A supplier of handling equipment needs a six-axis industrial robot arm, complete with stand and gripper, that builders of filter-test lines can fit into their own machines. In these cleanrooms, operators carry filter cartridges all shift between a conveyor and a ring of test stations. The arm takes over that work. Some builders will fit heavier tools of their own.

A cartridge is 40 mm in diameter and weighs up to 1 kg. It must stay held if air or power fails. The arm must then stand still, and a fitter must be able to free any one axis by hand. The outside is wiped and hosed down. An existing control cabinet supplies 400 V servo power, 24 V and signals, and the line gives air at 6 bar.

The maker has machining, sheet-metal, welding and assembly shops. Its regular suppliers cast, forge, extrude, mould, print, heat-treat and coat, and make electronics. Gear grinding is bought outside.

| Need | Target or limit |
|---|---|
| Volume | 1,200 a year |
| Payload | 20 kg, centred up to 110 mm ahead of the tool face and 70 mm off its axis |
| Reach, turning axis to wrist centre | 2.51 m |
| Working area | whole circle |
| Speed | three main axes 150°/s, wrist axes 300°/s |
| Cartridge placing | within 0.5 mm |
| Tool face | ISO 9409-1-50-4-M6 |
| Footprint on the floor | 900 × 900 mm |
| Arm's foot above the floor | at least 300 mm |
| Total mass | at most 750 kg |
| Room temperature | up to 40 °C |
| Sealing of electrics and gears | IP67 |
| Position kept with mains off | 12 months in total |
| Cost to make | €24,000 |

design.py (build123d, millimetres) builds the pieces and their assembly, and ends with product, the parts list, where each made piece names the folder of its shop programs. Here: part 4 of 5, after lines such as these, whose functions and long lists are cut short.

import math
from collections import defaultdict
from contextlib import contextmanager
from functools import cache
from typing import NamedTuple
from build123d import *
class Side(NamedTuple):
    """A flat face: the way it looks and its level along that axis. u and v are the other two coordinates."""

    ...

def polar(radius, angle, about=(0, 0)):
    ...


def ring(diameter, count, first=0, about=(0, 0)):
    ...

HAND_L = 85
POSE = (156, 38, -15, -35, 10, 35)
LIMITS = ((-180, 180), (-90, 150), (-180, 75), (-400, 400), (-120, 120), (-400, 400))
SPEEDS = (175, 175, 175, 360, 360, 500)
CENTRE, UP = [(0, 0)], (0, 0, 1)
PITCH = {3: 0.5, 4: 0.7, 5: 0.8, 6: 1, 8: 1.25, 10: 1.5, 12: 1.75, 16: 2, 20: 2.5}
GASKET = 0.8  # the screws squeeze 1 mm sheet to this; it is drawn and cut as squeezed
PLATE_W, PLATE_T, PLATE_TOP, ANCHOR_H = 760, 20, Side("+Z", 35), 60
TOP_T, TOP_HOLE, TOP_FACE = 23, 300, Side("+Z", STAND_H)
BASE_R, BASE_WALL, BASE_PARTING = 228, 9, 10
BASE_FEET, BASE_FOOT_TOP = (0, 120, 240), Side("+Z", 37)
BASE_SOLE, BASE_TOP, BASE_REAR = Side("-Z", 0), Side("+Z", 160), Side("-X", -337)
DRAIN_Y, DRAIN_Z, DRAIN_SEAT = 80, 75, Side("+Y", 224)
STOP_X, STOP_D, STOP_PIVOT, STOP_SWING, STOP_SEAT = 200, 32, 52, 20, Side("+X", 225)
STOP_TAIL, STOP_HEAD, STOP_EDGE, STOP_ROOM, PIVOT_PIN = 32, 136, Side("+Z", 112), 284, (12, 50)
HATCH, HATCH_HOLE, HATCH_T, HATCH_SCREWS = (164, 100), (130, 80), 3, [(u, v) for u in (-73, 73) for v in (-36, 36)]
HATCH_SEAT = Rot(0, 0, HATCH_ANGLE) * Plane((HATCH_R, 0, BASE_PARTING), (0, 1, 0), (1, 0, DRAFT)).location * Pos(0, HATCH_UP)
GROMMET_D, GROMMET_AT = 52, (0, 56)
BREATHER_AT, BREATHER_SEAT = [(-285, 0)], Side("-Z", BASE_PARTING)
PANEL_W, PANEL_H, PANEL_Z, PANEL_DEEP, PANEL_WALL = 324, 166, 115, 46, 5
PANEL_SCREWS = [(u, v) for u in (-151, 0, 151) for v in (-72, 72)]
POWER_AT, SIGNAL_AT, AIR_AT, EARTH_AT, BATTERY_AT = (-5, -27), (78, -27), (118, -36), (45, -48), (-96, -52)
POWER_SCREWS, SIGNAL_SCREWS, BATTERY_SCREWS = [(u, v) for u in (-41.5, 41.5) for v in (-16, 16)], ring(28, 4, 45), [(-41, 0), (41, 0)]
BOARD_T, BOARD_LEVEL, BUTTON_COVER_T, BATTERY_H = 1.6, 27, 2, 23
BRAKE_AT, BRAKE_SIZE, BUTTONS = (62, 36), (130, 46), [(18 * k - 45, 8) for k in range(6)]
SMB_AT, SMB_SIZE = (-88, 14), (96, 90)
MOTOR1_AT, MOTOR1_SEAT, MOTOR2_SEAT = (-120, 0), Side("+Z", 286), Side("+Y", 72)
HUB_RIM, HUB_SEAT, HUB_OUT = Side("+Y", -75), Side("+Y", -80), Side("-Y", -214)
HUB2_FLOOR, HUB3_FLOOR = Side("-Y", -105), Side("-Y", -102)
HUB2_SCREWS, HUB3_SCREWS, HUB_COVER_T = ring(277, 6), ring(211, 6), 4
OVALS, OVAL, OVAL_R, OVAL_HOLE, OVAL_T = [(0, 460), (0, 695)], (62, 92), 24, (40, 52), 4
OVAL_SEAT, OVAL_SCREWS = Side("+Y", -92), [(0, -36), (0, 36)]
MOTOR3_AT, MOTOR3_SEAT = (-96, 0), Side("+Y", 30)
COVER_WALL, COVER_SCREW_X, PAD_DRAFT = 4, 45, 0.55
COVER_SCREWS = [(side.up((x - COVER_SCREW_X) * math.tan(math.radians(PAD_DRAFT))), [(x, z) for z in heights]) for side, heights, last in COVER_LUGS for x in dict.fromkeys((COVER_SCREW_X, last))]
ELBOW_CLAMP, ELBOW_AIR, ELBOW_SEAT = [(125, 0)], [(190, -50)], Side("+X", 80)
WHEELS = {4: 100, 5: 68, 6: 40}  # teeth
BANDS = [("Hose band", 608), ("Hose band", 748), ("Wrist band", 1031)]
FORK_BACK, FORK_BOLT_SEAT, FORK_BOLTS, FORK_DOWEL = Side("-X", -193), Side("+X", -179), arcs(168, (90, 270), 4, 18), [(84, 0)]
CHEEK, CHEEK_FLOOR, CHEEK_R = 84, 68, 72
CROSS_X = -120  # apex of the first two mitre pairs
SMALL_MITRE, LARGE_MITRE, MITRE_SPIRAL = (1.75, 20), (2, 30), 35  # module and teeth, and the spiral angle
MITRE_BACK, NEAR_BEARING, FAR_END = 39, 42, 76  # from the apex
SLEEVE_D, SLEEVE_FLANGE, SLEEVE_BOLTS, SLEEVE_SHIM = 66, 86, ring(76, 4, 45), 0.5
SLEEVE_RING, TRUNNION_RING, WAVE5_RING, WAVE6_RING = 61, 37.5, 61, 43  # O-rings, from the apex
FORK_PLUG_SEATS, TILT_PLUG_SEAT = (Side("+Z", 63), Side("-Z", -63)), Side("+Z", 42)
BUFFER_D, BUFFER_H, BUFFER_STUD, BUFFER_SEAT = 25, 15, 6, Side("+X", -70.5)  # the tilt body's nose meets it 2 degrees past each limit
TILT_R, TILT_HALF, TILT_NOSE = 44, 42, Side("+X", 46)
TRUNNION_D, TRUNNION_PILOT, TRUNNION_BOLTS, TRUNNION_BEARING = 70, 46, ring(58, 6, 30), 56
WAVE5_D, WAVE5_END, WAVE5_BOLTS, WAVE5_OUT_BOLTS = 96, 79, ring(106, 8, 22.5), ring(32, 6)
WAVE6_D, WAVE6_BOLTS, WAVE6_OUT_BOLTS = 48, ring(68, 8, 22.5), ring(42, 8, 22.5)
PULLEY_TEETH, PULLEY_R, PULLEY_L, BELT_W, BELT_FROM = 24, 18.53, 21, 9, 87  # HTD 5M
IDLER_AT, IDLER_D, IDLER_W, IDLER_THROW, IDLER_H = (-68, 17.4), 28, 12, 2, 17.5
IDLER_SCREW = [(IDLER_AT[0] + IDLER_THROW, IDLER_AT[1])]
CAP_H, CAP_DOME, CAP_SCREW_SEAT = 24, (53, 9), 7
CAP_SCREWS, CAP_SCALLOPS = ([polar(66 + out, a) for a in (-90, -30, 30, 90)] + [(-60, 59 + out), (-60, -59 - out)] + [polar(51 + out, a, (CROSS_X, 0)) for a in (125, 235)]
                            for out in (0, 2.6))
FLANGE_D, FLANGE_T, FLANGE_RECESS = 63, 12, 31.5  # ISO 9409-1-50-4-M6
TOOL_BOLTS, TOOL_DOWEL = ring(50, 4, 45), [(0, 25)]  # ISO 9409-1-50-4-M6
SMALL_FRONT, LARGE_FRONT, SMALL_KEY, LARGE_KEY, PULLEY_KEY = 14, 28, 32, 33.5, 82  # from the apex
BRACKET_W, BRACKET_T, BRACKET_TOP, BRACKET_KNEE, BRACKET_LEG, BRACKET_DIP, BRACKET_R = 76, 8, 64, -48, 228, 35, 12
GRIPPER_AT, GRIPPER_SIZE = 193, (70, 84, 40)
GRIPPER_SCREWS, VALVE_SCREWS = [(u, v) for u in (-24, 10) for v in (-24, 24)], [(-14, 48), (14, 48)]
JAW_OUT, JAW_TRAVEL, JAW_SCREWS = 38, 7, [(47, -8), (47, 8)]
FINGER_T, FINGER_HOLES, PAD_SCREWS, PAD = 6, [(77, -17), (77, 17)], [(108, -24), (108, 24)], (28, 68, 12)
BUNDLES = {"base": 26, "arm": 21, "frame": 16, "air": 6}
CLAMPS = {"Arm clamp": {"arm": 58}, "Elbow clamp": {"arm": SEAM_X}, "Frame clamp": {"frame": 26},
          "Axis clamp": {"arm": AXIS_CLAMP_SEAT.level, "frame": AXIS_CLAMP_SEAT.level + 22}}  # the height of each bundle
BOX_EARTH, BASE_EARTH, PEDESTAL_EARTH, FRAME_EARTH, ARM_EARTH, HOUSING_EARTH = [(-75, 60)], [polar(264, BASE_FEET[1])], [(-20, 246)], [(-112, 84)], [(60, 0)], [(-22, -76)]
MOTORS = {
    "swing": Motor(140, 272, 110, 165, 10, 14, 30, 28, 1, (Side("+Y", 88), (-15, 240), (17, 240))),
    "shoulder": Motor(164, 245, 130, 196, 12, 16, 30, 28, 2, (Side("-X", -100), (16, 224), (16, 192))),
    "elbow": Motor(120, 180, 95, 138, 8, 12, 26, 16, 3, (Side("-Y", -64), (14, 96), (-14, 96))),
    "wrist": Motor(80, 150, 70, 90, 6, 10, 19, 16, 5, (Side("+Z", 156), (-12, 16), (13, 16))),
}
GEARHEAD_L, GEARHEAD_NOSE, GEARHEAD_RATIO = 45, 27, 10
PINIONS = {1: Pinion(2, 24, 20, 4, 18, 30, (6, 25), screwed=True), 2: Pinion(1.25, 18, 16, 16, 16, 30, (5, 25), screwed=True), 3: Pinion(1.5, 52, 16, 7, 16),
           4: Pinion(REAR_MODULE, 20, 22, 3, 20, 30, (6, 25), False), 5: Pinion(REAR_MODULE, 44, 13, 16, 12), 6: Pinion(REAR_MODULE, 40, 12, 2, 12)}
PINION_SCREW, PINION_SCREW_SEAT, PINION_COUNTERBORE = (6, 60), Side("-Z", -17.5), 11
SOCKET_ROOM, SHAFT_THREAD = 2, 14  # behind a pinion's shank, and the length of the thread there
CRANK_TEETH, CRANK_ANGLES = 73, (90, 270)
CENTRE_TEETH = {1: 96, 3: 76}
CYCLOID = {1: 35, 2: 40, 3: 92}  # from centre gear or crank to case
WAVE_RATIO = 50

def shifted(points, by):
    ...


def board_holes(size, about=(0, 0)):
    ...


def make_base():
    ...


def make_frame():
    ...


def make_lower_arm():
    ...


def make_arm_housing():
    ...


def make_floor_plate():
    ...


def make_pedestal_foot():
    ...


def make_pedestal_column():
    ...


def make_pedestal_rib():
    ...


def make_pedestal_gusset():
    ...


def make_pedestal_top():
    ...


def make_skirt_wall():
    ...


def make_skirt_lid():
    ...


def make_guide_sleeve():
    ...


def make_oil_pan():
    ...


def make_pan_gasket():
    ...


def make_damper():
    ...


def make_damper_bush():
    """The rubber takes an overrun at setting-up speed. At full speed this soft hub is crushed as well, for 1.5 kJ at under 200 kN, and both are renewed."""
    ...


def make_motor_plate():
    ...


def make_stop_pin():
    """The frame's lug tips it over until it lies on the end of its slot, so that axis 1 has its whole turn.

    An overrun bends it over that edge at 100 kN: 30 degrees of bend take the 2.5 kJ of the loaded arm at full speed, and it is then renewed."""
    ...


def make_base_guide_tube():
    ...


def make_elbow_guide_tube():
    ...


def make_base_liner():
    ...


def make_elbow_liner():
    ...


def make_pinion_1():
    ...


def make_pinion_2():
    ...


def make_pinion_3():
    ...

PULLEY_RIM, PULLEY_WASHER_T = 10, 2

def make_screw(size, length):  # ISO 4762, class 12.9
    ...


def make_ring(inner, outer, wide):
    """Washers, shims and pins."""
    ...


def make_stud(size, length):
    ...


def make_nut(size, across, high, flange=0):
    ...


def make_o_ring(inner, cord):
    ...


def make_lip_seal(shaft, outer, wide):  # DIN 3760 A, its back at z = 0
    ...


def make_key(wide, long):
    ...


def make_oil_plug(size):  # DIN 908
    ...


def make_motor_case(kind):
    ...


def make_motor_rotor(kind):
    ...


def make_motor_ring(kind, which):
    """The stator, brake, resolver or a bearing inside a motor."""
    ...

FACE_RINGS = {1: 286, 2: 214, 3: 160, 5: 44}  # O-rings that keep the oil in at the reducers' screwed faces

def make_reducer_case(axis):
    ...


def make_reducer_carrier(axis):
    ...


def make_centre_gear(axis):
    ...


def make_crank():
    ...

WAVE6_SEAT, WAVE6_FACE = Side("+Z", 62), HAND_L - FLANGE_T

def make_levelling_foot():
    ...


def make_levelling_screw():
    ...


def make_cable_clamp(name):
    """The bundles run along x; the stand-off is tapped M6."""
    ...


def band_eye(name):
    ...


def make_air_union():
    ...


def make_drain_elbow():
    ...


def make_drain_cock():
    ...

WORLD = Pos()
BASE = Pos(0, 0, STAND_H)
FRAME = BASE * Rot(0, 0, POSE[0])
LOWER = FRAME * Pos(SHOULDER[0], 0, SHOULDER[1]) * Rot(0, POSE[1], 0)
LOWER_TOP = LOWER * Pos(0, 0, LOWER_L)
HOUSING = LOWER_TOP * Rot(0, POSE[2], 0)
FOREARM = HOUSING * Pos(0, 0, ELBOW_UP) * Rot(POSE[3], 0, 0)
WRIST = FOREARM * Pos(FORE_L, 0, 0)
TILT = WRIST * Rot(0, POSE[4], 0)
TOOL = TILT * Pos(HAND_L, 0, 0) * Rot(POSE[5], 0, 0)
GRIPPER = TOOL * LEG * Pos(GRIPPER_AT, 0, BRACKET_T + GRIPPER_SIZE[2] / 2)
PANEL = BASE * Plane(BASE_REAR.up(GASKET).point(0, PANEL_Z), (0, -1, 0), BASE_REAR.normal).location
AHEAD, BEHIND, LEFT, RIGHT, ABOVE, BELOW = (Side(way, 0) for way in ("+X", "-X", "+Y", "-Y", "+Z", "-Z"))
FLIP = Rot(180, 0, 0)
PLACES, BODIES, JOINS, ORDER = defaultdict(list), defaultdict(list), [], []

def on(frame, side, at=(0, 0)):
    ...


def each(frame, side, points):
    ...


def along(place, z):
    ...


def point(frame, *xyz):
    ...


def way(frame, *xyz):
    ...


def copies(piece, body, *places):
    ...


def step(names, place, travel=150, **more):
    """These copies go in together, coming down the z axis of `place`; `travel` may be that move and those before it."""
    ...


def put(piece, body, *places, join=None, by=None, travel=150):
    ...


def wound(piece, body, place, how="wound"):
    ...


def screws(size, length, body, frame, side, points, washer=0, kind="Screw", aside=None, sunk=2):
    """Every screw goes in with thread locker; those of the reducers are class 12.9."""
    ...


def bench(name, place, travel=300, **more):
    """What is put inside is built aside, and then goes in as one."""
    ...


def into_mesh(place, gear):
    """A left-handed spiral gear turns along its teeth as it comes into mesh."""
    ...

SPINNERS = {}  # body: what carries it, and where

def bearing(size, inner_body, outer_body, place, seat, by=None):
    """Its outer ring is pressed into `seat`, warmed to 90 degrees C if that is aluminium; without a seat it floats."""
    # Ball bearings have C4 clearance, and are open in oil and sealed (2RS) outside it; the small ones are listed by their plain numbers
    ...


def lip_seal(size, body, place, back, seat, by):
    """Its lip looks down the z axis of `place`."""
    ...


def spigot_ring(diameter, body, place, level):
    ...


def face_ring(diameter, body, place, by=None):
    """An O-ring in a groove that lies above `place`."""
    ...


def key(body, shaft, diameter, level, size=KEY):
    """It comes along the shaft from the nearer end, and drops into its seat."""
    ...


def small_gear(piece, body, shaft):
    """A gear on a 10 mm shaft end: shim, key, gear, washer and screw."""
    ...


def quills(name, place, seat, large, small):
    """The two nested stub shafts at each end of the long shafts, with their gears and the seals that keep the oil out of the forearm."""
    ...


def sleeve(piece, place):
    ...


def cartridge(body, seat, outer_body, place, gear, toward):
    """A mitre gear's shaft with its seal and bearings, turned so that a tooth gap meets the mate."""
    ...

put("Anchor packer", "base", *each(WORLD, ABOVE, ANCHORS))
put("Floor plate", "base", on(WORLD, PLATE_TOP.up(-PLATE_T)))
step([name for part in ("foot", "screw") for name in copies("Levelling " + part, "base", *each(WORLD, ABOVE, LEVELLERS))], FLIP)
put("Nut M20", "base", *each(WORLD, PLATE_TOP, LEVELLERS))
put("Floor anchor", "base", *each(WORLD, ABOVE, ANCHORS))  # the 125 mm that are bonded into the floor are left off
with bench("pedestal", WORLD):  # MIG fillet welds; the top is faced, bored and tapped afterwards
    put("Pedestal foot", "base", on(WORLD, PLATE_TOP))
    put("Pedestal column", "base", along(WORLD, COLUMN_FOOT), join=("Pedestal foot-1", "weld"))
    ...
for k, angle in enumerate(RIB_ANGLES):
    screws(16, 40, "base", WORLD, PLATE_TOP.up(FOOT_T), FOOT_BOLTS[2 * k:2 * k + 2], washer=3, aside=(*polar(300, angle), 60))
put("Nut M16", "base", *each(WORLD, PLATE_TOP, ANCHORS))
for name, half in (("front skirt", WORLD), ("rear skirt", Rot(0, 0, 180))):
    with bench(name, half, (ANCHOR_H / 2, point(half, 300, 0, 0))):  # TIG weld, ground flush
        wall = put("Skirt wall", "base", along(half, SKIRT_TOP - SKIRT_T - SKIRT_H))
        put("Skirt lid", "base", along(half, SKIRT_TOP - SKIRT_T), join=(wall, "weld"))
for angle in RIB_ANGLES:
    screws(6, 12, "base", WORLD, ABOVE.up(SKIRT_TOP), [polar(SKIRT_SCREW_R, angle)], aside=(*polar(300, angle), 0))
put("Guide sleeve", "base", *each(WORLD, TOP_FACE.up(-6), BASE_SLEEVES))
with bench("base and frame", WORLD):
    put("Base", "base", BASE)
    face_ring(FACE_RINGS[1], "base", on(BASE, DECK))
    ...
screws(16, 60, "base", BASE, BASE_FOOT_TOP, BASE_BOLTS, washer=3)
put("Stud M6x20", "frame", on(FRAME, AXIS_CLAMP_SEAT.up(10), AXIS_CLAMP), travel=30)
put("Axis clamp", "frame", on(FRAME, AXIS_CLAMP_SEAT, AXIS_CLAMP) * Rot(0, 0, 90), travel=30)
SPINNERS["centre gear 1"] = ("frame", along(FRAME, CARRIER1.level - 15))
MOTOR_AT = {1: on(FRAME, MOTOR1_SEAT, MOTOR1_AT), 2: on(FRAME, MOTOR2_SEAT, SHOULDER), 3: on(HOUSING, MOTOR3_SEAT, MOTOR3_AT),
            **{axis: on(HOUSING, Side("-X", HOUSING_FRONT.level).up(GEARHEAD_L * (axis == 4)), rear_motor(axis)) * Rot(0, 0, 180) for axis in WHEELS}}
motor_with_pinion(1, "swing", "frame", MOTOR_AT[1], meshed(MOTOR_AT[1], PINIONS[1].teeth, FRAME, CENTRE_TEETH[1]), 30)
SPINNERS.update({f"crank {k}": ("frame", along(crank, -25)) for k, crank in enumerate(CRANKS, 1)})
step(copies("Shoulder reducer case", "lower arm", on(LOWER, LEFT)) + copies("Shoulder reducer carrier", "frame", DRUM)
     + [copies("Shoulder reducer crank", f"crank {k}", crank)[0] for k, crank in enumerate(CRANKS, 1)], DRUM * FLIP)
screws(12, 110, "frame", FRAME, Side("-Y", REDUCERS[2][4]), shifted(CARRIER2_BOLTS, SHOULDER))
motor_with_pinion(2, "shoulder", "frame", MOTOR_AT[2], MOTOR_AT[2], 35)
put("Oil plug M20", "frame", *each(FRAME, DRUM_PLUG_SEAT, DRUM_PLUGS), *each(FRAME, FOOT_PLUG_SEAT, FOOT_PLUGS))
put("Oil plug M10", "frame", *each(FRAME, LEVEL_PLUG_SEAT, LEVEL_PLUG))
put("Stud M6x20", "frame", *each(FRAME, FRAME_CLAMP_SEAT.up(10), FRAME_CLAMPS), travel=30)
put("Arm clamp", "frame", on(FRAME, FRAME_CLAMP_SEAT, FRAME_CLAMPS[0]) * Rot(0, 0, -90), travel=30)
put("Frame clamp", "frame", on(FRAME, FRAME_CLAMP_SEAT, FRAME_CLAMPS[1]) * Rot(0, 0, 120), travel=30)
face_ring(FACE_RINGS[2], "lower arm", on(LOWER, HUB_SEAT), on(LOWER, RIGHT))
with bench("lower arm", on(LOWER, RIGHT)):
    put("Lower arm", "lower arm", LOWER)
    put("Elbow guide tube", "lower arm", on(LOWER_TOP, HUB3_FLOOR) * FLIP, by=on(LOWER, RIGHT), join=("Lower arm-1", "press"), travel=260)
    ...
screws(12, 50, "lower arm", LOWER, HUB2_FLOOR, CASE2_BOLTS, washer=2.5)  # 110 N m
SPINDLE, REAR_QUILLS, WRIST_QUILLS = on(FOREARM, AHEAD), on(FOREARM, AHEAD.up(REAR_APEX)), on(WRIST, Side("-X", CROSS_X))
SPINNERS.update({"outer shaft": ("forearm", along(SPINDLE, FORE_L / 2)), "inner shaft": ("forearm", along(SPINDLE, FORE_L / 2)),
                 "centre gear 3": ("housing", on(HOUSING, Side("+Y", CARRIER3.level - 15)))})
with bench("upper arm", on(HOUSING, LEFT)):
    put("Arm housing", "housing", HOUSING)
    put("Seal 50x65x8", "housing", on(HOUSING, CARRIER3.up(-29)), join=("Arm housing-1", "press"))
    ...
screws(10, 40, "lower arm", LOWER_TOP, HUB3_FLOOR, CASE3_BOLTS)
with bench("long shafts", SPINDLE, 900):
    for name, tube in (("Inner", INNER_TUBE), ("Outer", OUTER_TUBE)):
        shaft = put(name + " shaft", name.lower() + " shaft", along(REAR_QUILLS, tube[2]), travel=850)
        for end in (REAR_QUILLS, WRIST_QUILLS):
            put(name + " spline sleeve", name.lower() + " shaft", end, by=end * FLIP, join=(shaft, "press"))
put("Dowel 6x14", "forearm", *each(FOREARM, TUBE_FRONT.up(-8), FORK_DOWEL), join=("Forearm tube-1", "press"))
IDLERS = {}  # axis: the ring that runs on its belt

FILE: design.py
with bench("wrist", SPINDLE):  # the mitre gears run in PAO gear oil ISO VG 150: 150 ml in the fork and 60 ml in the tilt body
    put("Wrist fork", "forearm", WRIST)
    put("Tilt buffer", "forearm", on(WRIST, BUFFER_SEAT))
    lip_seal("70x85x8", "forearm", on(WRIST, LEFT), TRUNNION_BEARING - 1, "Wrist fork-1", on(WRIST, LEFT))
    journal = bearing(61814, "tilt", "forearm", on(WRIST, LEFT.up(TRUNNION_BEARING)), "Wrist fork-1")
    put("Tilt body", "tilt", TILT, by=SPINDLE)
    SHAFTS = {"wave generator 5": on(WRIST, RIGHT)}
    SPINNERS["wave generator 5"] = ("forearm", on(WRIST, RIGHT.up(64)))
    with bench("tilt gear", on(WRIST, RIGHT), 150):
        step(copies("Tilt gear case", "forearm", on(WRIST, RIGHT)) + copies("Tilt gear output", "tilt", on(TILT, RIGHT)) + copies("Tilt gear input", "wave generator 5", on(WRIST, RIGHT)), on(WRIST, RIGHT))
        spigot_ring(WAVE5_D, "forearm", on(WRIST, RIGHT), WAVE5_RING)
        face_ring(FACE_RINGS[5], "tilt", on(TILT, RIGHT.up(TILT_HALF)), on(TILT, LEFT))
    screws(5, 20, "forearm", WRIST, RIGHT.up(WAVE5_END), WAVE5_BOLTS)
    key("wave generator 5", on(WRIST, RIGHT), 12, PULLEY_KEY)
    put("Screw M6x25", "tilt", *each(TILT, LEFT.up(-30), WAVE5_OUT_BOLTS), travel=160)
    NOSE = on(TILT, AHEAD)
    SPINNERS["wave generator 6"] = ("tilt", along(NOSE, 52))
    with bench("flange gear", NOSE):
        step(copies("Flange gear case", "tilt", NOSE) + copies("Flange gear output", "flange", on(TOOL, AHEAD.up(-HAND_L))) + copies("Flange gear input", "wave generator 6", NOSE), NOSE)
        spigot_ring(WAVE6_D, "tilt", NOSE, WAVE6_RING)
        small_gear("Small mitre gear", "wave generator 6", NOSE)
    screws(4, 25, "tilt", NOSE, WAVE6_SEAT, WAVE6_BOLTS)
    with bench("trunnion", on(TILT, LEFT), **into_mesh(TILT, SMALL_MITRE)):
        put("Trunnion", "tilt", on(TILT, LEFT))
        spigot_ring(TRUNNION_PILOT, "tilt", on(TILT, LEFT), TRUNNION_RING)
        SHAFTS["tilt shaft"] = cartridge("tilt shaft", "Trunnion-1", "tilt", on(TILT, LEFT), SMALL_MITRE, 0)
    JOINS.append([journal, "Trunnion-1", "press"])
    screws(4, 40, "tilt", TILT, LEFT.up(FAR_END - 2), TRUNNION_BOLTS)
    with bench("wrist input", WRIST_QUILLS):
        quills("wrist", WRIST_QUILLS, sleeve("Input sleeve", WRIST_QUILLS), "Large mitre gear", "Small mitre gear")
    screws(4, 16, "forearm", WRIST_QUILLS, ABOVE.up(FAR_END), SLEEVE_BOLTS)
    for axis, side, teeth, driven in ((5, RIGHT, LARGE_MITRE, "wave generator 5"), (6, LEFT, SMALL_MITRE, "tilt shaft")):
        body, place, floor = f"cross shaft {axis}", on(WRIST, side, (CROSS_X, 0)), on(WRIST, side.up(CHEEK_FLOOR))
        with bench(body, place, **into_mesh(place, teeth)):
            SHAFTS[body] = cartridge(body, sleeve("Cross sleeve", place), "forearm", place, teeth, 180)
        screws(4, 16, "forearm", place, ABOVE.up(FAR_END), SLEEVE_BOLTS)
        for shaft in (body, driven):
            put("Pulley", shaft, along(SHAFTS[shaft], FAR_END))
        wound("Toothed belt", "forearm", on(WRIST, side.up(BELT_FROM)))  # an endless belt, laid slack over the pulleys
        with bench(f"idler {axis}", floor):
            post, race = put("Idler post", "forearm", on(floor, ABOVE, IDLER_AT)), on(floor, ABOVE.up(IDLER_H), IDLER_AT)
            fixed, IDLERS[axis] = copies("Bearing 63001 inner", "forearm", race) + copies("Bearing 63001 outer", f"idler {axis}", race)
            step([fixed, IDLERS[axis]], race)
        JOINS.append([fixed, post, "press"])
        SPINNERS[f"idler {axis}"] = ("forearm", along(race, IDLER_W / 2))
        screws(4, 40, "forearm", floor, ABOVE.up(IDLER_H + IDLER_W), IDLER_SCREW, washer=1)
        for shaft in (body, driven):
            put("Pulley washer", shaft, along(SHAFTS[shaft], FAR_END + PULLEY_L))
            screws(5, 10, shaft, SHAFTS[shaft], ABOVE.up(FAR_END + PULLEY_L + PULLEY_WASHER_T), CENTRE, kind="Button screw")
        put("Wrist gasket", "forearm", on(WRIST, side.up(CHEEK)))
        put("Wrist cover", "forearm", on(WRIST, side.up(CHEEK + GASKET)))
        screws(4, 16, "forearm", WRIST, side.up(CHEEK + GASKET + CAP_SCREW_SEAT), CAP_SCREWS)
    for body, place in [("forearm", on(WRIST, seat, (CROSS_X, 0))) for seat in FORK_PLUG_SEATS] + [("tilt", on(TILT, TILT_PLUG_SEAT))]:
        put("Oil plug M10", body, place)
    put("Tool flange", "flange", on(TOOL, AHEAD.up(-FLANGE_T)))
    screws(4, 16, "flange", TOOL, AHEAD.up(-5), WAVE6_OUT_BOLTS)
for bolts, z in ((FORK_BOLTS[:4], 60), (FORK_BOLTS[4:], -60)):
    screws(8, 30, "forearm", WRIST, FORK_BOLT_SEAT, bolts, aside=(0, 0, z))

# ---------------------------------------------------------------- gripper
put("Centring ring", "flange", on(TOOL, AHEAD))
put("Dowel 6x14", "flange", *each(TOOL, AHEAD.up(-7), TOOL_DOWEL), join=("Tool flange-1", "press"))
VALVE = on(TOOL, AHEAD.up(BRACKET_T))
with bench("bracket", VALVE):
    put("Gripper bracket", "flange", TOOL)
    put("Exhaust valve", "flange", VALVE)
    screws(6, 16, "flange", TOOL, BEHIND, VALVE_SCREWS)
screws(6, 16, "flange", VALVE, ABOVE, TOOL_BOLTS)
JAWS = {"left jaw": on(GRIPPER, LEFT.up(JAW_OUT)), "right jaw": on(GRIPPER, RIGHT.up(JAW_OUT))}
step(copies("Gripper body", "flange", GRIPPER) + [copies("Gripper jaw", *jaw)[0] for jaw in JAWS.items()], GRIPPER, 40)
screws(6, 16, "flange", GRIPPER, BELOW.up(GRIPPER_SIZE[2] / 2 + BRACKET_T), GRIPPER_SCREWS)
for body, jaw in JAWS.items():
    with bench(body.replace("jaw", "finger"), jaw):
        put("Finger", body, jaw)
        put("Finger pad", body, on(jaw, BELOW, (PAD_SCREWS[0][0], 0)))
        screws(5, 16, body, jaw, ABOVE.up(FINGER_T), PAD_SCREWS, kind="Button screw")
    screws(5, 16, body, jaw, ABOVE.up(FINGER_T), JAW_SCREWS)
put("Shoulder gasket", "lower arm", on(LOWER, HUB_OUT))
HOSE_SIDE = SPINDLE * Rot(0, 0, 215)
TIED = [wound(name, "forearm", along(HOSE_SIDE, x), "tied") for name, x in BANDS]
JOINS.extend([band, "Forearm tube-1", "tie"] for band in TIED)

# ---------------------------------------------------------------- earth screws, cable clamps, boards and covers
# The harness is laid from the frame, both ways. Its lower end, which has only bare wires and the boards' small plugs, drops down axis 1;
# a hand in the hand hole takes it there, lays its two strands side by side and passes it on into the connector box.
EARTHS = {"box": ("base", on(BASE, BASE_REAR, *BOX_EARTH), 270), "base": ("base", on(BASE, BASE_FOOT_TOP, *BASE_EARTH), 105), "pedestal": ("base", on(WORLD, TOP_FACE, *PEDESTAL_EARTH), 130),
          "frame": ("frame", on(FRAME, MOTOR1_SEAT, *FRAME_EARTH), 135), "arm": ("lower arm", on(LOWER, HUB2_FLOOR, *ARM_EARTH), 180),
          "housing": ("housing", on(HOUSING, MOTOR3_SEAT, *HOUSING_EARTH), 180)}  # body, place, and the way that the wire leaves; each face is masked for painting
for body, place, _ in EARTHS.values():
    screws(5, 10, body, place, ABOVE, CENTRE, washer=1)
for at in OVALS[::-1]:  # closed round the harness outside the arm, they are drawn up the beam with it, and taken by their stand-offs at the windows
    route = [[round(length * v, 3) for v in way(LOWER, *toward)] for length, toward in ((20, (1, 0, 0)), (at[1], (0, 0, -1)), (150, (0, -1, 0)))]
    put("Arm clamp", "lower arm", on(LOWER, OVAL_SEAT.up(GASKET), at) * FLIP * Rot(0, 0, 90), travel=(22, *route))
put("Oval gasket", "lower arm", *each(LOWER, OVAL_SEAT, OVALS))
put("Oval cover", "lower arm", *each(LOWER, OVAL_SEAT.up(GASKET), OVALS))
screws(6, 12, "lower arm", LOWER, OVAL_SEAT.up(GASKET + OVAL_T), OVALS, kind="Button screw")
screws(5, 12, "lower arm", LOWER, OVAL_SEAT.up(GASKET + OVAL_T), [screw for at in OVALS for screw in shifted(OVAL_SCREWS, at)], kind="Button screw")
JOINS.append([wound("Arm band", "lower arm", LOWER, "tied"), "Lower arm-1", "tie"])
GLAND = on(LOWER, HUB_OUT.up(GASKET + HUB_COVER_T))
with bench("shoulder cover", GLAND, 60):  # built round the harness, a hand's width off the hub
    put("Cable gland", "lower arm", GLAND)
    for half in (GLAND, GLAND * Rot(0, 0, 180)):
        put("Shoulder cover", "lower arm", along(half, -HUB_COVER_T), by=on(half, AHEAD), travel=40)
    put("Gland nut", "lower arm", on(LOWER, HUB_OUT.up(GASKET)) * FLIP, travel=20)
screws(5, 12, "lower arm", GLAND, ABOVE, HUB2_SCREWS, kind="Button screw")
GROMMET = on(BASE, BEHIND.up(BASE_R), GROMMET_AT)
put("Grommet", "base", GROMMET, join=("Base-1", "press"), travel=(20, [-30, 0, 55], [-150, 0, 0]))
put("Breather", "base", *each(BASE, BREATHER_SEAT, BREATHER_AT), travel=20)
HAND_HOLE = BASE * HATCH_SEAT
put("Hand hole cover", "base", HAND_HOLE)
screws(5, 12, "base", HAND_HOLE, ABOVE.up(HATCH_T), HATCH_SCREWS, kind="Button screw")
put("Panel gasket", "base", along(PANEL, -GASKET))
POSTS, FACE, SOCKETS = Side("-Z", BOARD_LEVEL), ABOVE.up(PANEL_DEEP), ABOVE.up(PANEL_DEEP + GASKET)
with bench("connector cover", PANEL):
    put("Connector cover", "base", PANEL)
    put("Measurement board", "base", on(PANEL, POSTS, SMB_AT))
    with bench("brake release", PANEL * FLIP):
        put("Brake release board", "base", on(PANEL, POSTS, BRAKE_AT))
        put("Brake button", "base", *each(PANEL, ABOVE.up(BOARD_LEVEL), shifted(BUTTONS, BRAKE_AT)), join=("Brake release board-1", "solder"))
    screws(3, 8, "base", PANEL, POSTS.up(BOARD_T), board_holes(SMB_SIZE, SMB_AT) + board_holes(BRAKE_SIZE, BRAKE_AT))
    put("Battery", "base", on(PANEL, POSTS, BATTERY_AT))
    screws(3, 8, "base", PANEL, POSTS.up(2), shifted(BATTERY_SCREWS, BATTERY_AT))
    screws(5, 10, "base", PANEL, POSTS, [EARTH_AT], washer=1)
    for name, at, flange, bolts in (("Power", POWER_AT, 4, POWER_SCREWS), ("Signal", SIGNAL_AT, 3, SIGNAL_SCREWS)):
        put(name + " gasket", "base", on(PANEL, FACE, at))
        put(name + " socket", "base", on(PANEL, SOCKETS, at))
        screws(3, 2 * flange + 4, "base", PANEL, SOCKETS.up(flange), shifted(bolts, at))
    put("Button gasket", "base", on(PANEL, FACE, BRAKE_AT))
    put("Button cover", "base", on(PANEL, SOCKETS, BRAKE_AT))
    screws(3, 8, "base", PANEL, SOCKETS.up(BUTTON_COVER_T), board_holes(BRAKE_SIZE, BRAKE_AT))
    put("Air union", "base", on(PANEL, FACE, AIR_AT))
screws(6, 60, "base", PANEL, FACE, PANEL_SCREWS)
put("Elbow gasket", "lower arm", on(LOWER_TOP, HUB_OUT))
put("Hub cover", "lower arm", on(LOWER_TOP, HUB_OUT.up(GASKET)))
screws(5, 12, "lower arm", LOWER_TOP, HUB_OUT.up(GASKET + HUB_COVER_T), HUB3_SCREWS, kind="Button screw")
put("Elbow cover", "housing", HOUSING, by=on(HOUSING, BEHIND), travel=300)
for side, places in COVER_SCREWS:
    screws(6, 16, "housing", HOUSING, side.up(COVER_WALL + 1.03), places, washer=1.6, kind="Button screw")
for name, at in (("Power", POWER_AT), ("Signal", SIGNAL_AT)):
    put(name + " plug", "base", on(PANEL, SOCKETS, at))

# ================================================================ motion
AXES = [(on(FRAME, ABOVE.up(165)), "base", "frame"), (on(LOWER, LEFT.up(-30)), "frame", "lower arm"), (on(HOUSING, LEFT.up(-50)), "lower arm", "housing"),
        (along(SPINDLE, 238), "housing", "forearm"), (on(WRIST, LEFT), "forearm", "tilt"), (along(NOSE, 64), "tilt", "flange")]
JOINTS = [{"name": f"axis {k}", "type": "hinge", "on": fixed, "moves": moving, "at": point(place, 0, 0, 0), "axis": way(place), "range": [limit - pose for limit in limits]}
          for k, ((place, fixed, moving), pose, limits) in enumerate(zip(AXES, POSE, LIMITS), 1)]
JOINTS += [{"name": body, "type": "hinge", "on": fixed, "moves": body, "at": point(place, 0, 0, 0), "axis": way(place)} for body, (fixed, place) in SPINNERS.items()]
JOINTS += [{"name": body, "type": "slide", "on": "flange", "moves": body, "at": point(jaw, 25, 0, -6), "axis": way(jaw * FLIP), "range": [0, JAW_TRAVEL]} for body, jaw in JAWS.items()]
JOINTS += [{"name": "stop pin", "type": "hinge", "on": "base", "moves": "stop pin", "at": point(BASE, STOP_X, 0, STOP_PIVOT), "axis": [1, 0, 0], "range": [0, 2 * STOP_SWING]}]


def couple(follows, drive, ratio, *between, **more):
    return {"follows": follows, "drive": drive, "between": list(between), **({"ratio": ratio} if ratio else {}), **more}


# Motor 5 also turns with axis 4, and motor 6 with axes 4 and 5; each train is listed with its own axis only
COUPLES = [
    couple("centre gear 1", "axis 1", CYCLOID[1], "Swing reducer centre gear-1", "Swing reducer carrier-1", unit=True),
    couple("rotor 1", "centre gear 1", -CENTRE_TEETH[1] / PINIONS[1].teeth, "Pinion 1-1", "Swing reducer centre gear-1"),
    *[couple(f"crank {k}", "axis 2", CYCLOID[2], f"Shoulder reducer crank-{k}", "Shoulder reducer case-1", unit=True) for k in (1, 2)],
    couple("rotor 2", "crank 1", -CRANK_TEETH / PINIONS[2].teeth, "Pinion 2-1", "Shoulder reducer crank-1"),
    couple("centre gear 3", "axis 3", CYCLOID[3], "Elbow reducer centre gear-1", "Elbow reducer carrier-1", unit=True),
    couple("rotor 3", "centre gear 3", -CENTRE_TEETH[3] / PINIONS[3].teeth, "Pinion 3-1", "Elbow reducer centre gear-1"),
    couple("gearhead", "axis 4", WHEELS[4] / PINIONS[4].teeth, "Pinion 4-1", "Roll wheel-1"),
    couple("rotor 4", "gearhead", GEARHEAD_RATIO, "Gearhead sun-1", "Gearhead carrier-1", unit=True),
    couple("wave generator 5", "axis 5", WAVE_RATIO, "Tilt gear input-1", "Tilt gear output-1", unit=True),
    couple("cross shaft 5", "wave generator 5", None, "Pulley-1", "Pulley-2", belt="Toothed belt-1"),
    *[couple(f"idler {axis}", f"cross shaft {axis}", None, IDLERS[axis], f"Pulley-{2 * k - 1}", belt=f"Toothed belt-{k}", crossed=True) for k, axis in enumerate(IDLERS, 1)],
    couple("outer shaft", "cross shaft 5", 1, "Large mitre gear-1", "Large mitre gear LH-1"),
    couple("rotor 5", "outer shaft", WHEELS[5] / PINIONS[5].teeth, "Pinion 5-1", "Outer wheel-1"),
    couple("wave generator 6", "axis 6", -WAVE_RATIO, "Flange gear input-1", "Flange gear output-1", unit=True),
    couple("tilt shaft", "wave generator 6", -1, "Small mitre gear LH-1", "Small mitre gear-1"),
    couple("cross shaft 6", "tilt shaft", None, "Pulley-3", "Pulley-4", belt="Toothed belt-2"),
    couple("inner shaft", "cross shaft 6", 1, "Small mitre gear-2", "Small mitre gear LH-2"),
    couple("rotor 6", "inner shaft", WHEELS[6] / PINIONS[6].teeth, "Pinion 6-1", "Inner wheel-1"),
]
# N m at the joint: the motor through its gearing at 85%, or the rating of the reducer where that is less
DRIVES = [{"joint": f"axis {k}", "by": [f"{kind} motor stator-{copy}", f"{kind} motor rotor-{copy}"], "rated": rated, "peak": peak, "speed": SPEEDS[k - 1], "brake": True}
          for k, (kind, copy, rated, peak) in enumerate([("Swing", 1, 1600, 3900), ("Shoulder", 1, 2700, 6000), ("Elbow", 1, 730, 1500),
                                                         ("Wrist", 3, 100, 200), ("Wrist", 1, 51, 127), ("Wrist", 2, 17, 39)], 1)]
DRIVES[4]["with"], DRIVES[5]["with"] = "axis 4", "axis 5"  # motor 6 turns with axis 4 as well
DRIVES += [{"joint": jaw, "by": ["Gripper body-1", f"Gripper jaw-{k}"], "rated": 90, "peak": 110, "speed": 100} for k, jaw in enumerate(JAWS, 1)]

SHOW = [{"move": dict(zip([f"axis {k}" for k in range(1, 7)], angles)), "seconds": seconds} if len(angles) > 1 else {"move": dict.fromkeys(JAWS, angles[0]), "seconds": seconds}
        for *angles, seconds in [(-70, -38, 5, 35, 30, -35, 1.3), (-185, -8, 18, 35, -65, 55, 1.5), (JAW_TRAVEL, 0.4), (-90, -42, 10, 110, 45, -110, 1.4), (0, 8, -2, 35, 15, -35, 1.4),
                                 (0, 0.4), (0, 0, 0, 0, 0, 0, 0.7)]]

# ================================================================ wiring
# The controller stands in a cabinet of its own. Its stop circuit opens the drives' contactors and drops LIFT, so that all six brakes close.
#   400 V three-phase from the cabinet's six drives, by the power socket: motors 1 to 6 take 7.5, 10.5, 4, 1.7, 1.7 and 1.7 A
#   protective earth, by the power socket to a splice, and from there to each motor and to a screw of its own in cover, base, frame, lower arm and arm housing; a 6 mm2 wire joins base and pedestal
#   24 V 3 A for the brakes, fused at 5 A in the cabinet, by the signal socket to the brake release board: LIFT feeds all six through diodes;
#     a button, which carries 3 mA, feeds one through the 5 A fuse and two transistors in series, from a line that is live only with the cabinet's service key turned
#   24 V 0.2 A for the measurement board, by the signal socket; it feeds and reads the six resolvers and thermistors, and answers on the RS-485 link
#   3.6 V from the battery: while the mains are off, the board wakes 25 times a second to read the resolvers and count their turns, on 1.3 mA, for 18 months in all;
#     it adds up that time, tries the cell under load each day, and warns over the link two months before the end
#   6 bar of air for the gripper, switched by a 3/2 valve outside, by the union beside the sockets; it opens the jaws, and their springs shut them, so that a cartridge stays gripped if the air fails
# The harness is clamped untwisted with axes 1 and 3 at the middle of their ranges. It lies straight along them for 300 and 215 mm, which twist by 600 degrees a metre each way.
# It has fine single wires and twisted pairs, which bear 640 or more, and a 3 mm hose, which bears 600, lying loose and greased in closed polyurethane sleeves; all wires are insulated for 600 V.
MOTOR_WIRES = {1: (1.5, 7.5), 2: (2.5, 10.5), 3: (0.75, 4), 4: (0.75, 1.7), 5: (0.75, 1.7), 6: (0.75, 1.7)}  # mm2, A
BRAKE_OHMS = (36, 30, 52, 75, 75, 75)
MOTOR_CASES = {1: ("swing", 1), 2: ("shoulder", 1), 3: ("elbow", 1), 4: ("wrist", 3), 5: ("wrist", 1), 6: ("wrist", 2)}
MOTOR_PINS = {axis: dict(zip(("U", "V", "W", "PE", "brake", "return"), (1, 2, 6, 3, 4, 5) if axis < 3 else (1, 2, 3, 6, 4, 5))) for axis in MOTOR_WIRES}  # the leading earth contact is 3 in M23 and 6 in M12
PHASES = [(f"{phase}{axis}", axis, MOTOR_PINS[axis][phase], colour) for axis in MOTOR_WIRES for phase, colour in zip("UVW", ("brown", "black", "grey"))]
SIGNALS = [("+24V", "link.1", "red", 0.2), ("GND", "link.2", "blue", 0.2), ("LINK_A", "link.3", "white", 0.1), ("LINK_B", "link.4", "brown", 0.1),
           ("+24V_BRAKE", "brake supply.1", "orange", 3), ("LIFT", "brake supply.2", "violet", 3), ("0V_BRAKE", "brake supply.3", "black", 3)]
THERMISTORS = ["PTC", *(f"PTC{axis}" for axis in range(1, 6)), "GND"]
HOSE, ARM_HOSE = {"kind": "PU hose 6x4", "d": BUNDLES["air"]}, {"kind": "PU hose 3x2", "d": 3}
EARTH_WIRES = {"box": 2.5, "frame": 2.5, "arm": 1.5, "housing": 1.5}  # mm2


def end(copy, by, place, at=(0, 0, 0), out=UP, **more):
    return {"on": copy, "by": by, "at": point(place, *at), "out": way(place, *out), **more}


def hold(copy, place, at=(0, 0, 0), direction=(1, 0, 0)):
    return {**({"by": copy} if copy else {}), "at": point(place, *at), "along": way(place, *direction)}


def clamp(name, copy=1, bundle="arm"):
    return hold(f"{name}-{copy}", PLACES[name][copy - 1], (0, 0, CLAMPS[name][bundle]))


def run(start, length, frame, points, finish, cover=None):
    via = [start, length, *(point(frame, *p) for p in points), finish]
    return {"via": via, "cover": cover} if cover else via


def motor_ends(axis):
    kind, copy = MOTOR_CASES[axis]
    side, *sockets = MOTORS[kind].plugs
    plugs = ("M23 6", "M17 12") if axis < 3 else ("M12 power 6", "M12 12")
    more = {"exit": way(FRAME, 0, 0, -1) if axis < 3 else way(HOUSING, 0, -1, 0)} if axis < 4 else {}
    return {f"{name} {axis}": end(f"{kind.capitalize()} motor case-{copy}", plug, on(MOTOR_AT[axis], side, at), keyed="label and length of lead", **more)
            for name, plug, at in zip(("motor", "resolver"), plugs, sockets)}


def earth_end(name):
    _, place, angle = EARTHS[name]
    return end(f"Screw M5x10-{list(EARTHS).index(name) + 1}", "ring M5", place, out=(*polar(1, angle), 0), row=way(place))


def socket_end(name, at, by, pins):
    place = on(PANEL, SOCKETS.up(-14), at)
    return end(name, by, place, out=(0, 0, -1), pins={str(k): point(place, *pin, 0) for k, pin in enumerate(pins, 1)})


def resolver_nets(axis):
    """From pin 1 on: excitation, sine and cosine, each with its own return and screen, and the thermistor."""
    windings = (f"EXC{1 if axis < 4 else 2}", f"SIN{axis}", f"COS{axis}")
    return [net for winding in windings for net in (winding + "_P", winding + "_N", "SCREEN")] + THERMISTORS[axis - 1:axis + 1]


def resolver_plug(axis):
    """The board's plug, and how many of its pins come before this resolver's."""
    return "low resolvers" if axis < 4 else "high resolvers", (axis - 1) % 3 * len(resolver_nets(axis))


def resolver_pairs(axis):
    """A screened pair for each winding, and a plain one for the thermistor."""
    (plug, before), colours = resolver_plug(axis), "red white drain yellow blue drain green brown drain violet grey".split()
    cores = [[net, str(before + pin), str(pin), colour, 0.03] for pin, (net, colour) in enumerate(zip(resolver_nets(axis), colours), 1)]
    return [{"kind": f"2x0.14 {'screened ' * (k < 9)}twisted pair, FEP robot cable 600 V", "d": 2.8, "from": plug, "to": f"resolver {axis}", "cores": cores[k:k + 3]} for k in range(0, len(cores), 3)]


def brake_pair(axis):
    cores = (f"BRAKE{axis}", axis, "brake", "orange"), ("0V_BRAKE", axis + 6, "return", "blue")
    return {"kind": "2x0.5 twisted pair, FEP robot cable 600 V", "d": 2.8, "from": "brakes", "to": f"motor {axis}",
            "cores": [[net, str(pin), str(MOTOR_PINS[axis][k]), colour, round(24 / BRAKE_OHMS[axis - 1], 2)] for net, pin, k, colour in cores]}


def floor_cable(name, at, length, by, diameter, kind, cores, **more):
    return {"name": name + " floor cable", "holds": {},
            "ends": {"robot": end(name + " socket-1", by, on(PANEL, SOCKETS.up(length), at), drawn=name + " plug-1", **more),
                     "cabinet": {"by": "open", "at": [-465, 200 - at[0] / 2, 22], "out": [-0.8, 0, 0.6]}},
            "runs": [run("robot", 650, WORLD, [(-570, 15 - at[0], 420), (-600, 90 - at[0], 280), (-560, 180 - at[0], 130)], "cabinet", "grey sleeve")],
            "cables": [{"kind": kind, "d": diameter, "from": "robot", "to": "cabinet", "cores": [[net, str(k), str(k), colour, amps] for k, (net, colour, amps) in enumerate(cores, 1)]}]}


MANIPULATOR = {
    "name": "Manipulator", "after": TIED[-1],
    "ends": {"power": socket_end("Power socket-1", POWER_AT, "spring", [(8 * (k % 5) - 16, 6 * (k // 5) - 9) for k in range(len(PHASES) + 1)]),
             "signal": socket_end("Signal socket-1", SIGNAL_AT, "solder", ring(12, len(SIGNALS))),
             **{name + " earth": earth_end(name) for name in EARTH_WIRES},
             "earth": end(f"Screw M5x10-{len(EARTHS) + 1}", "ring M5", on(PANEL, POSTS, EARTH_AT), out=(0, -1, 0), row=way(PANEL * FLIP)),
             "earth splice": {"by": "splice", **hold(None, BASE, (-292, -38, 70))},
             "battery": end("Battery-1", "lead", on(PANEL, POSTS.up(BATTERY_H), BATTERY_AT), row=way(PANEL, 1, 0, 0), pitch=3),
             "air in": end("Air union-2", "fitting", on(PANEL, FACE.up(-32), AIR_AT) * FLIP),
             "air out": end("Air union-1", "fitting", on(HOUSING, ELBOW_SEAT.up(-32), ELBOW_AIR[0]) * FLIP),
             **{name: {"board": "Measurement board-1", "ref": f"J{k}", "keyed": "label and coloured band"} for k, name in enumerate(("low resolvers", "high resolvers", "link", "back-up"), 1)},
             **{name: {"board": "Brake release board-1", "ref": f"J{k}", "keyed": "label and coloured band"} for k, name in enumerate(("brake supply", "brakes"), 1)},
             **{name: plug for axis in MOTOR_CASES for name, plug in motor_ends(axis).items()}},
    "holds": {"panel": hold("Grommet-1", GROMMET, (0, 0, -5), UP), "arm strand": clamp("Axis clamp"), "frame strand": clamp("Axis clamp", bundle="frame"),
              "frame": clamp("Frame clamp", bundle="frame"), "shoulder": clamp("Arm clamp"),
              "gland": hold("Cable gland-1", GLAND, (0, 0, 19), UP), "low": clamp("Arm clamp", 3), "high": clamp("Arm clamp", 2), "elbow": clamp("Elbow clamp"),
              "wrist motors": hold(None, HOUSING, (-30, 54, 86))},
    "runs": [run("power", 195, BASE, [], "panel"), run("low resolvers", 215, BASE, [(-285, 50, 72)], "panel", "ties"), run("high resolvers", 205, BASE, [(-282, 52, 98)], "panel", "ties"),
             run("brakes", 205, BASE, [], "panel", "ties"), run("air in", 215, BASE, [(-295, -75, 50)], "panel"), run("earth splice", 85, BASE, [], "panel"),
             run("earth", 100, BASE, [(-340, -45, 96)], "earth splice"), run("signal", 200, BASE, [(-320, -55, 112), (-312, 10, 124)], "link", "twisted"),
             run("signal", 120, BASE, [(-322, -56, 118)], "brake supply"), run("battery", 90, BASE, [(-322, 118, 80)], "back-up"),
             run("box earth", 110, BASE, [(-335, -72, 100)], "earth splice"), run("frame", 140, FRAME, [(-125, 150, 300)], "frame earth"), run("gland", 170, LOWER, [(10, -135, -10)], "arm earth"),
             run("panel", 595, BASE, [(-125, -8, 32), (-40, -11, 32), (0, -11, 95), (9, -8, 290)], "frame strand", "sleeve"),
             run("panel", 605, BASE, [(-125, 8, 24), (-45, 11, 26), (0, 11, 95), (-8, 2, 290)], "arm strand", "sleeve"),
             run("frame strand", 270, FRAME, [(-28, 48, 455), (-42, 86, 400), (-50, 86, 340)], "frame", "sleeve"),
             run("arm strand", 490, FRAME, [(0, 60, 467), (12, 113, 408), (30, 60, 348), (32, -10, 342), (0, -80, 342)], "shoulder", "sleeve"),
             run("frame", 275, FRAME, [(-125, 175, 350), (-135, 140, 430)], "motor 1", "sleeve"), run("frame", 275, FRAME, [(-105, 178, 350), (-103, 140, 430)], "resolver 1", "sleeve"),
             run("frame", 320, FRAME, [(-85, 200, 325), (0, 270, 385)], "motor 2", "sleeve"), run("frame", 300, FRAME, [(-80, 195, 335), (0, 245, 395)], "resolver 2", "sleeve"),
             run("shoulder", 620, FRAME, [(-12, -310, 338), (75, -415, 410), (168, -350, 488)], "gland", "sleeve"),
             run("gland", 540, LOWER, [(0, -160, 25), (0, -142, 110)], "low", "sleeve"), run("low", 245, LOWER, [], "high", "sleeve"),
             run("high", 700, LOWER_TOP, [(0, -178, -130), (0, -165, -28), (0, -100, 0)], "elbow", "sleeve"),
             run("elbow", 135, HOUSING, [(-8, 175, -35)], "air out"), run("elbow", 250, HOUSING, [(-8, 160, -35), (-40, 110, -80), (-65, 55, -78)], "housing earth"),
             run("elbow", 295, HOUSING, [(20, 184, 45), (40, 125, 89), (22, 70, 88)], "wrist motors", "ties"),
             run("wrist motors", 90, HOUSING, [], "motor 3", "sleeve"), run("wrist motors", 120, HOUSING, [], "resolver 3", "sleeve"),
             *[run("wrist motors", length + more, HOUSING, points, f"{name} {axis}", "sleeve") for name, more in (("motor", 0), ("resolver", 5))
               for axis, length, points in ((4, 240, [(-120, 54, 80), (-165, 70, 105)]), (5, 290, [(-110, 50, 100), (-150, 55, 160), (-115, 62, 225)]), (6, 305, [(-110, 46, 100), (-150, 30, 160), (-120, -5, 225)]))]],
    "wires": [*[[net, f"power.{pin}", f"motor {axis}.{k}", f"{MOTOR_WIRES[axis][0]} mm2 {colour} flex 600 V", MOTOR_WIRES[axis][1]] for pin, (net, axis, k, colour) in enumerate(PHASES, 1)],
              *[["PE", "earth splice.1", f"motor {axis}.{MOTOR_PINS[axis]['PE']}", f"{size} mm2 green-yellow flex 600 V"] for axis, (size, _) in MOTOR_WIRES.items()],
              *[["PE", "earth splice.1", to, "2.5 mm2 green-yellow flex 600 V"] for to in ("earth.1", f"power.{len(PHASES) + 1}")],
              *[["PE", "earth splice.1", name + " earth.1", f"{size} mm2 green-yellow flex 600 V"] for name, size in EARTH_WIRES.items()],
              *[[net, f"signal.{k}", to, f"0.5 mm2 {colour} flex", amps] for k, (net, to, colour, amps) in enumerate(SIGNALS, 1)],
              ["BAT", "battery.1", "back-up.1", "AWG24 red", 0.05], ["GND", "battery.2", "back-up.2", "AWG24 black", 0.05]],
    "cables": [*[pair for axis in MOTOR_WIRES for pair in (*resolver_pairs(axis), brake_pair(axis))], {**ARM_HOSE, "from": "air in", "to": "air out"}]}

HARNESSES = [
    MANIPULATOR,
    {"name": "Tool air",
     "ends": {"elbow": end("Air union-1", "fitting", on(HOUSING, ELBOW_SEAT.up(16), ELBOW_AIR[0])), "valve": end("Exhaust valve-1", "fitting", VALVE, (-23, 46, 30), (-1, 0, 0))},
     "holds": {f"band {k}": hold(band, HOSE_SIDE, (*band_eye(name), x), UP) for k, (band, (name, x)) in enumerate(zip(TIED, BANDS), 1)},
     "runs": [run("elbow", 960, HOUSING, [(180, 165, -15), (330, 110, 55), (365, 65, 70), (325, 25, 60), (285, 60, 55), (325, 85, 85), (420, 0, 100), (490, -62, 145)], "band 1", "sleeve"),
              run("band 1", 141, FOREARM, [], "band 2", "sleeve"), run("band 2", 290, HOSE_SIDE, [(66, 0, 890), (92, 0, 970)], "band 3", "sleeve"),
              run("band 3", 760, HOSE_SIDE, [(140, -10, 1110), (290, -50, 1140), (360, -80, 1230), (280, -70, 1330), (120, -40, 1350)], "valve", "sleeve")],
     "cables": [{**HOSE, "from": "elbow", "to": "valve"}]},
    {"name": "Gripper air", "holds": {},
     "ends": {"valve": end("Exhaust valve-1", "fitting", VALVE, (0, 8, 80), (0, -1, 0)), "gripper": end("Gripper body-1", "fitting", GRIPPER, (-GRIPPER_SIZE[0] / 2, 0, 6), (-1, 0, 0))},
     "runs": [run("valve", 150, TOOL, [], "gripper", "grey sleeve")], "cables": [{**HOSE, "from": "valve", "to": "gripper"}]},
    {"name": "Oil drain", "holds": {}, "after": "Drain cock-1",
     "ends": {"pan": end("Drain elbow-1", "fitting", BASE, (0, DRAIN_Y + 24, DRAIN_Z), (0, 1, 0)), "cock": end("Drain cock-1", "fitting", BASE, (0, DRAIN_SEAT.level - 22, DRAIN_Z), (0, -1, 0))},
     "runs": [run("pan", 101, BASE, [], "cock")], "cables": [{"kind": "PU hose 10x8", "d": 10, "from": "pan", "to": "cock"}]},
    {"name": "Pedestal earth", "holds": {}, "ends": {name: earth_end(name) for name in ("base", "pedestal")},
     "runs": [run("base", 150, BASE, [(-118, 280, 38), (-70, 288, 18)], "pedestal")], "wires": [["PE", "base.1", "pedestal.1", "6 mm2 green-yellow flex"]]},
    floor_cable("Power", POWER_AT, 90, "heavy-duty 19", 20, "19x2.5 screened cable", [(net, colour, MOTOR_WIRES[axis][1]) for net, axis, _, colour in PHASES] + [("PE", "green-yellow", 0)], amps=16),
    floor_cable("Signal", SIGNAL_AT, 70, "M23 12", 9, "7x0.75 screened cable", [(net, colour, amps) for net, _, colour, amps in SIGNALS])]


# ================================================================ parts list
WHITE = "#e9ebe6 paint"
MOTOR_TYPES = {"swing": ("4 kW 13.5 N m", 19000), "shoulder": ("5.5 kW 22 N m", 25000), "elbow": ("2 kW 6.4 N m", 9500), "wrist": ("0.75 kW 2.4 N m", 3600)}
MOTOR_PARTS = {"case": (WHITE, "aluminium", 0.21), "stator": ("copper", "steel", 0.44), "rotor": ("steel", "steel", 0.2), "brake": ("blackened steel", "steel", 0.12),
               "resolver": ("copper", "steel", 0.013), "front bearing": ("steel", "steel", 0.009), "rear bearing": ("steel", "steel", 0.008)}


def bought(name, finish="steel", material="steel", **more):
    return {"bought": name, "finish": finish, "material": material, **more}


def threads(size, points, start, end, pitch=None, male=False):
    return [{"male": male, "d": size, "pitch": pitch or PITCH[size], "from": [*at, start], "to": [*at, end]} for at in points]


def motor_part(kind, part):
    (rating, grams), (finish, material, share) = MOTOR_TYPES[kind], MOTOR_PARTS[part]
    gear = PINIONS[MOTORS[kind].pinion]
    floor = gear.length + SOCKET_ROOM - MOTORS[kind].stub
    tapped = {"threads": threads(PINION_SCREW[0], CENTRE, floor, floor + SHAFT_THREAD)} if part == "rotor" and gear.screwed else {}
    return bought(f"AC servomotor 400 V {rating}, 5000 rpm at most, IP67, with 24 V brake, resolver and thermistor", finish, material, grams=round(grams * share), **tapped)


def mitre(module, teeth, hand, diameter, grams):
    return bought(f"spiral mitre gear, case-hardened and ground to ISO 17485 grade 6, module {module}, {teeth} teeth, {hand} hand, keyed bore {diameter} H6", grams=grams)


def cable_clamp(name):
    bores, high = " + ".join(str(BUNDLES[bundle]) for bundle in CLAMPS[name]), min(CLAMPS[name].values())
    return bought(f"hinged cable clamp {bores} mm on a {high} mm stand-off with a brass insert", "black plastic", "PA6-GF30", threads=threads(6, CENTRE, 0, 14))


if __name__ == "__main__":
    assembly = Compound(children=[
        *[place * make_ring(18, 70, PLATE_TOP.level - PLATE_T) for place in PLACES["Anchor packer"]],  # Anchor packer
        PLACES["Floor plate"][0] * make_floor_plate(),  # Floor plate-1
        *[place * make_levelling_foot() for place in PLACES["Levelling foot"]],  # Levelling foot
        *[place * make_levelling_screw() for place in PLACES["Levelling screw"]],  # Levelling screw
        *[place * make_nut(20, 30, 18) for place in PLACES["Nut M20"]],  # Nut M20
        *[place * make_ring(0, 16, ANCHOR_H) for place in PLACES["Floor anchor"]],  # Floor anchor
        PLACES["Pedestal foot"][0] * make_pedestal_foot(),  # Pedestal foot-1
        PLACES["Pedestal column"][0] * make_pedestal_column(),  # Pedestal column-1
        *[place * make_pedestal_rib() for place in PLACES["Pedestal rib"]],  # Pedestal rib
        *[place * make_pedestal_gusset() for place in PLACES["Pedestal gusset"]],  # Pedestal gusset
        PLACES["Pedestal top"][0] * make_pedestal_top(),  # Pedestal top-1
        *[place * make_ring(17, 30, 3) for place in PLACES["Washer M16"]],  # Washer M16
        *[place * make_screw(16, 40) for place in PLACES["Screw M16x40"]],  # Screw M16x40
        *[place * make_nut(16, 24, 16, 34.5) for place in PLACES["Nut M16"]],  # Nut M16
        *[place * make_skirt_wall() for place in PLACES["Skirt wall"]],  # Skirt wall
        *[place * make_skirt_lid() for place in PLACES["Skirt lid"]],  # Skirt lid
        *[place * make_screw(6, 12) for place in PLACES["Screw M6x12"]],  # Screw M6x12
        *[place * make_guide_sleeve() for place in PLACES["Guide sleeve"]],  # Guide sleeve
        PLACES["Base"][0] * make_base(),  # Base-1
        PLACES["O-ring 286x2"][0] * make_o_ring(286, 2),  # O-ring 286x2-1
        PLACES["Swing reducer case"][0] * make_reducer_case(1),  # Swing reducer case-1
        PLACES["Swing reducer carrier"][0] * make_reducer_carrier(1),  # Swing reducer carrier-1
        PLACES["Swing reducer centre gear"][0] * make_centre_gear(1),  # Swing reducer centre gear-1
        *[place * make_screw(12, 45) for place in PLACES["Screw M12x45"]],  # Screw M12x45
        PLACES["Stop pin"][0] * make_stop_pin(),  # Stop pin-1
        PLACES["Pivot pin"][0] * make_ring(0, PIVOT_PIN[0] + 0.015, PIVOT_PIN[1]),  # Pivot pin-1
        PLACES["Frame"][0] * make_frame(),  # Frame-1
        PLACES["Seal 280x310x15"][0] * make_lip_seal(280, 310, 15),  # Seal 280x310x15-1
        PLACES["Seal 65x85x10"][0] * make_lip_seal(65, 85, 10),  # Seal 65x85x10-1
        PLACES["Seal 270x300x15"][0] * make_lip_seal(270, 300, 15),  # Seal 270x300x15-1
        *[place * make_screw(12, 110) for place in PLACES["Screw M12x110"]],  # Screw M12x110
        PLACES["Pan gasket"][0] * make_pan_gasket(),  # Pan gasket-1
        PLACES["Oil pan"][0] * make_oil_pan(),  # Oil pan-1
        PLACES["Base guide tube"][0] * make_base_guide_tube(),  # Base guide tube-1
        PLACES["Base liner"][0] * make_base_liner(),  # Base liner-1
        PLACES["Drain elbow"][0] * make_drain_elbow(),  # Drain elbow-1
        *[place * make_screw(6, 20) for place in PLACES["Screw M6x20"]],  # Screw M6x20
        PLACES["Drain cock"][0] * make_drain_cock(),  # Drain cock-1
        *[place * make_screw(16, 60) for place in PLACES["Screw M16x60"]],  # Screw M16x60
        PLACES["Swing motor case"][0] * make_motor_case("swing"),  # Swing motor case-1
        PLACES["Swing motor stator"][0] * make_motor_ring("swing", "stator"),  # Swing motor stator-1
        PLACES["Swing motor brake"][0] * make_motor_ring("swing", "brake"),  # Swing motor brake-1
        PLACES["Swing motor resolver"][0] * make_motor_ring("swing", "resolver"),  # Swing motor resolver-1
        PLACES["Swing motor front bearing"][0] * make_motor_ring("swing", "front bearing"),  # Swing motor front bearing-1
        PLACES["Swing motor rear bearing"][0] * make_motor_ring("swing", "rear bearing"),  # Swing motor rear bearing-1
        PLACES["Swing motor rotor"][0] * make_motor_rotor("swing"),  # Swing motor rotor-1
        PLACES["O-ring 113x2"][0] * make_o_ring(113, 2),  # O-ring 113x2-1
        PLACES["Pinion 1"][0] * make_pinion_1(),  # Pinion 1-1
        *[place * make_key(*PINIONS[1].key) for place in PLACES["Key 6x6x25"]],  # Key 6x6x25
        *[place * make_screw(10, 30) for place in PLACES["Screw M10x30"]],  # Screw M10x30
        PLACES["Shoulder reducer case"][0] * make_reducer_case(2),  # Shoulder reducer case-1
        PLACES["Shoulder reducer carrier"][0] * make_reducer_carrier(2),  # Shoulder reducer carrier-1
        *[place * make_crank() for place in PLACES["Shoulder reducer crank"]],  # Shoulder reducer crank
        PLACES["Shoulder motor case"][0] * make_motor_case("shoulder"),  # Shoulder motor case-1
        PLACES["Shoulder motor stator"][0] * make_motor_ring("shoulder", "stator"),  # Shoulder motor stator-1
        PLACES["Shoulder motor brake"][0] * make_motor_ring("shoulder", "brake"),  # Shoulder motor brake-1
        PLACES["Shoulder motor resolver"][0] * make_motor_ring("shoulder", "resolver"),  # Shoulder motor resolver-1
        PLACES["Shoulder motor front bearing"][0] * make_motor_ring("shoulder", "front bearing"),  # Shoulder motor front bearing-1
        PLACES["Shoulder motor rear bearing"][0] * make_motor_ring("shoulder", "rear bearing"),  # Shoulder motor rear bearing-1
        PLACES["Shoulder motor rotor"][0] * make_motor_rotor("shoulder"),  # Shoulder motor rotor-1
        PLACES["O-ring 133x2"][0] * make_o_ring(133, 2),  # O-ring 133x2-1
        PLACES["Pinion 2"][0] * make_pinion_2(),  # Pinion 2-1
        PLACES["Key 5x5x25"][0] * make_key(*PINIONS[2].key),  # Key 5x5x25-1
        *[place * make_screw(12, 35) for place in PLACES["Screw M12x35"]],  # Screw M12x35
        *[place * make_oil_plug(20) for place in PLACES["Oil plug M20"]],  # Oil plug M20
        *[place * make_stud(6, 20) for place in PLACES["Stud M6x20"]],  # Stud M6x20
        *[place * make_cable_clamp("Arm clamp") for place in PLACES["Arm clamp"]],  # Arm clamp
        PLACES["Frame clamp"][0] * make_cable_clamp("Frame clamp"),  # Frame clamp-1
        PLACES["Axis clamp"][0] * make_cable_clamp("Axis clamp"),  # Axis clamp-1
        PLACES["O-ring 214x2"][0] * make_o_ring(214, 2),  # O-ring 214x2-1
        PLACES["Lower arm"][0] * make_lower_arm(),  # Lower arm-1
        PLACES["Elbow guide tube"][0] * make_elbow_guide_tube(),  # Elbow guide tube-1
        PLACES["Elbow liner"][0] * make_elbow_liner(),  # Elbow liner-1
        *[place * make_damper() for place in PLACES["Damper"]],  # Damper
        *[place * make_damper_bush() for place in PLACES["Damper bush"]],  # Damper bush
        *[place * make_ring(13, 24, 2.5) for place in PLACES["Washer M12"]],  # Washer M12
        *[place * make_screw(12, 50) for place in PLACES["Screw M12x50"]],  # Screw M12x50
        PLACES["Arm housing"][0] * make_arm_housing(),  # Arm housing-1
        PLACES["Seal 50x65x8"][0] * make_lip_seal(50, 65, 8),  # Seal 50x65x8-1
        PLACES["Seal 200x230x15"][0] * make_lip_seal(200, 230, 15),  # Seal 200x230x15-1
        PLACES["Elbow reducer case"][0] * make_reducer_case(3),  # Elbow reducer case-1
        PLACES["Elbow reducer carrier"][0] * make_reducer_carrier(3),  # Elbow reducer carrier-1
        PLACES["Elbow reducer centre gear"][0] * make_centre_gear(3),  # Elbow reducer centre gear-1
        *[place * make_screw(10, 70) for place in PLACES["Screw M10x70"]],  # Screw M10x70
        PLACES["O-ring 160x2"][0] * make_o_ring(160, 2),  # O-ring 160x2-1
        *[place * make_oil_plug(10) for place in PLACES["Oil plug M10"]],  # Oil plug M10
        PLACES["Elbow clamp"][0] * make_cable_clamp("Elbow clamp"),  # Elbow clamp-1
        *[place * make_screw(6, 30) for place in PLACES["Screw M6x30"]],  # Screw M6x30
        *[place * make_air_union() for place in PLACES["Air union"]],  # Air union
        PLACES["Elbow motor case"][0] * make_motor_case("elbow"),  # Elbow motor case-1
        PLACES["Elbow motor stator"][0] * make_motor_ring("elbow", "stator"),  # Elbow motor stator-1
        PLACES["Elbow motor brake"][0] * make_motor_ring("elbow", "brake"),  # Elbow motor brake-1
        PLACES["Elbow motor resolver"][0] * make_motor_ring("elbow", "resolver"),  # Elbow motor resolver-1
        PLACES["Elbow motor front bearing"][0] * make_motor_ring("elbow", "front bearing"),  # Elbow motor front bearing-1
        PLACES["Elbow motor rear bearing"][0] * make_motor_ring("elbow", "rear bearing"),  # Elbow motor rear bearing-1
        PLACES["Elbow motor rotor"][0] * make_motor_rotor("elbow"),  # Elbow motor rotor-1
        PLACES["O-ring 98x2"][0] * make_o_ring(98, 2),  # O-ring 98x2-1
        PLACES["Pinion 3"][0] * make_pinion_3(),  # Pinion 3-1
        PLACES["Spring pin 4x24"][0] * make_ring(2.4, 4, 24),  # Spring pin 4x24-1
        *[place * make_screw(8, 25) for place in PLACES["Screw M8x25"]],  # Screw M8x25
        PLACES["Motor plate"][0] * make_motor_plate(),  # Motor plate-1
        *[place * make_ring(0, 8, 36) for place in PLACES["Dowel 8x36"]],  # Dowel 8x36
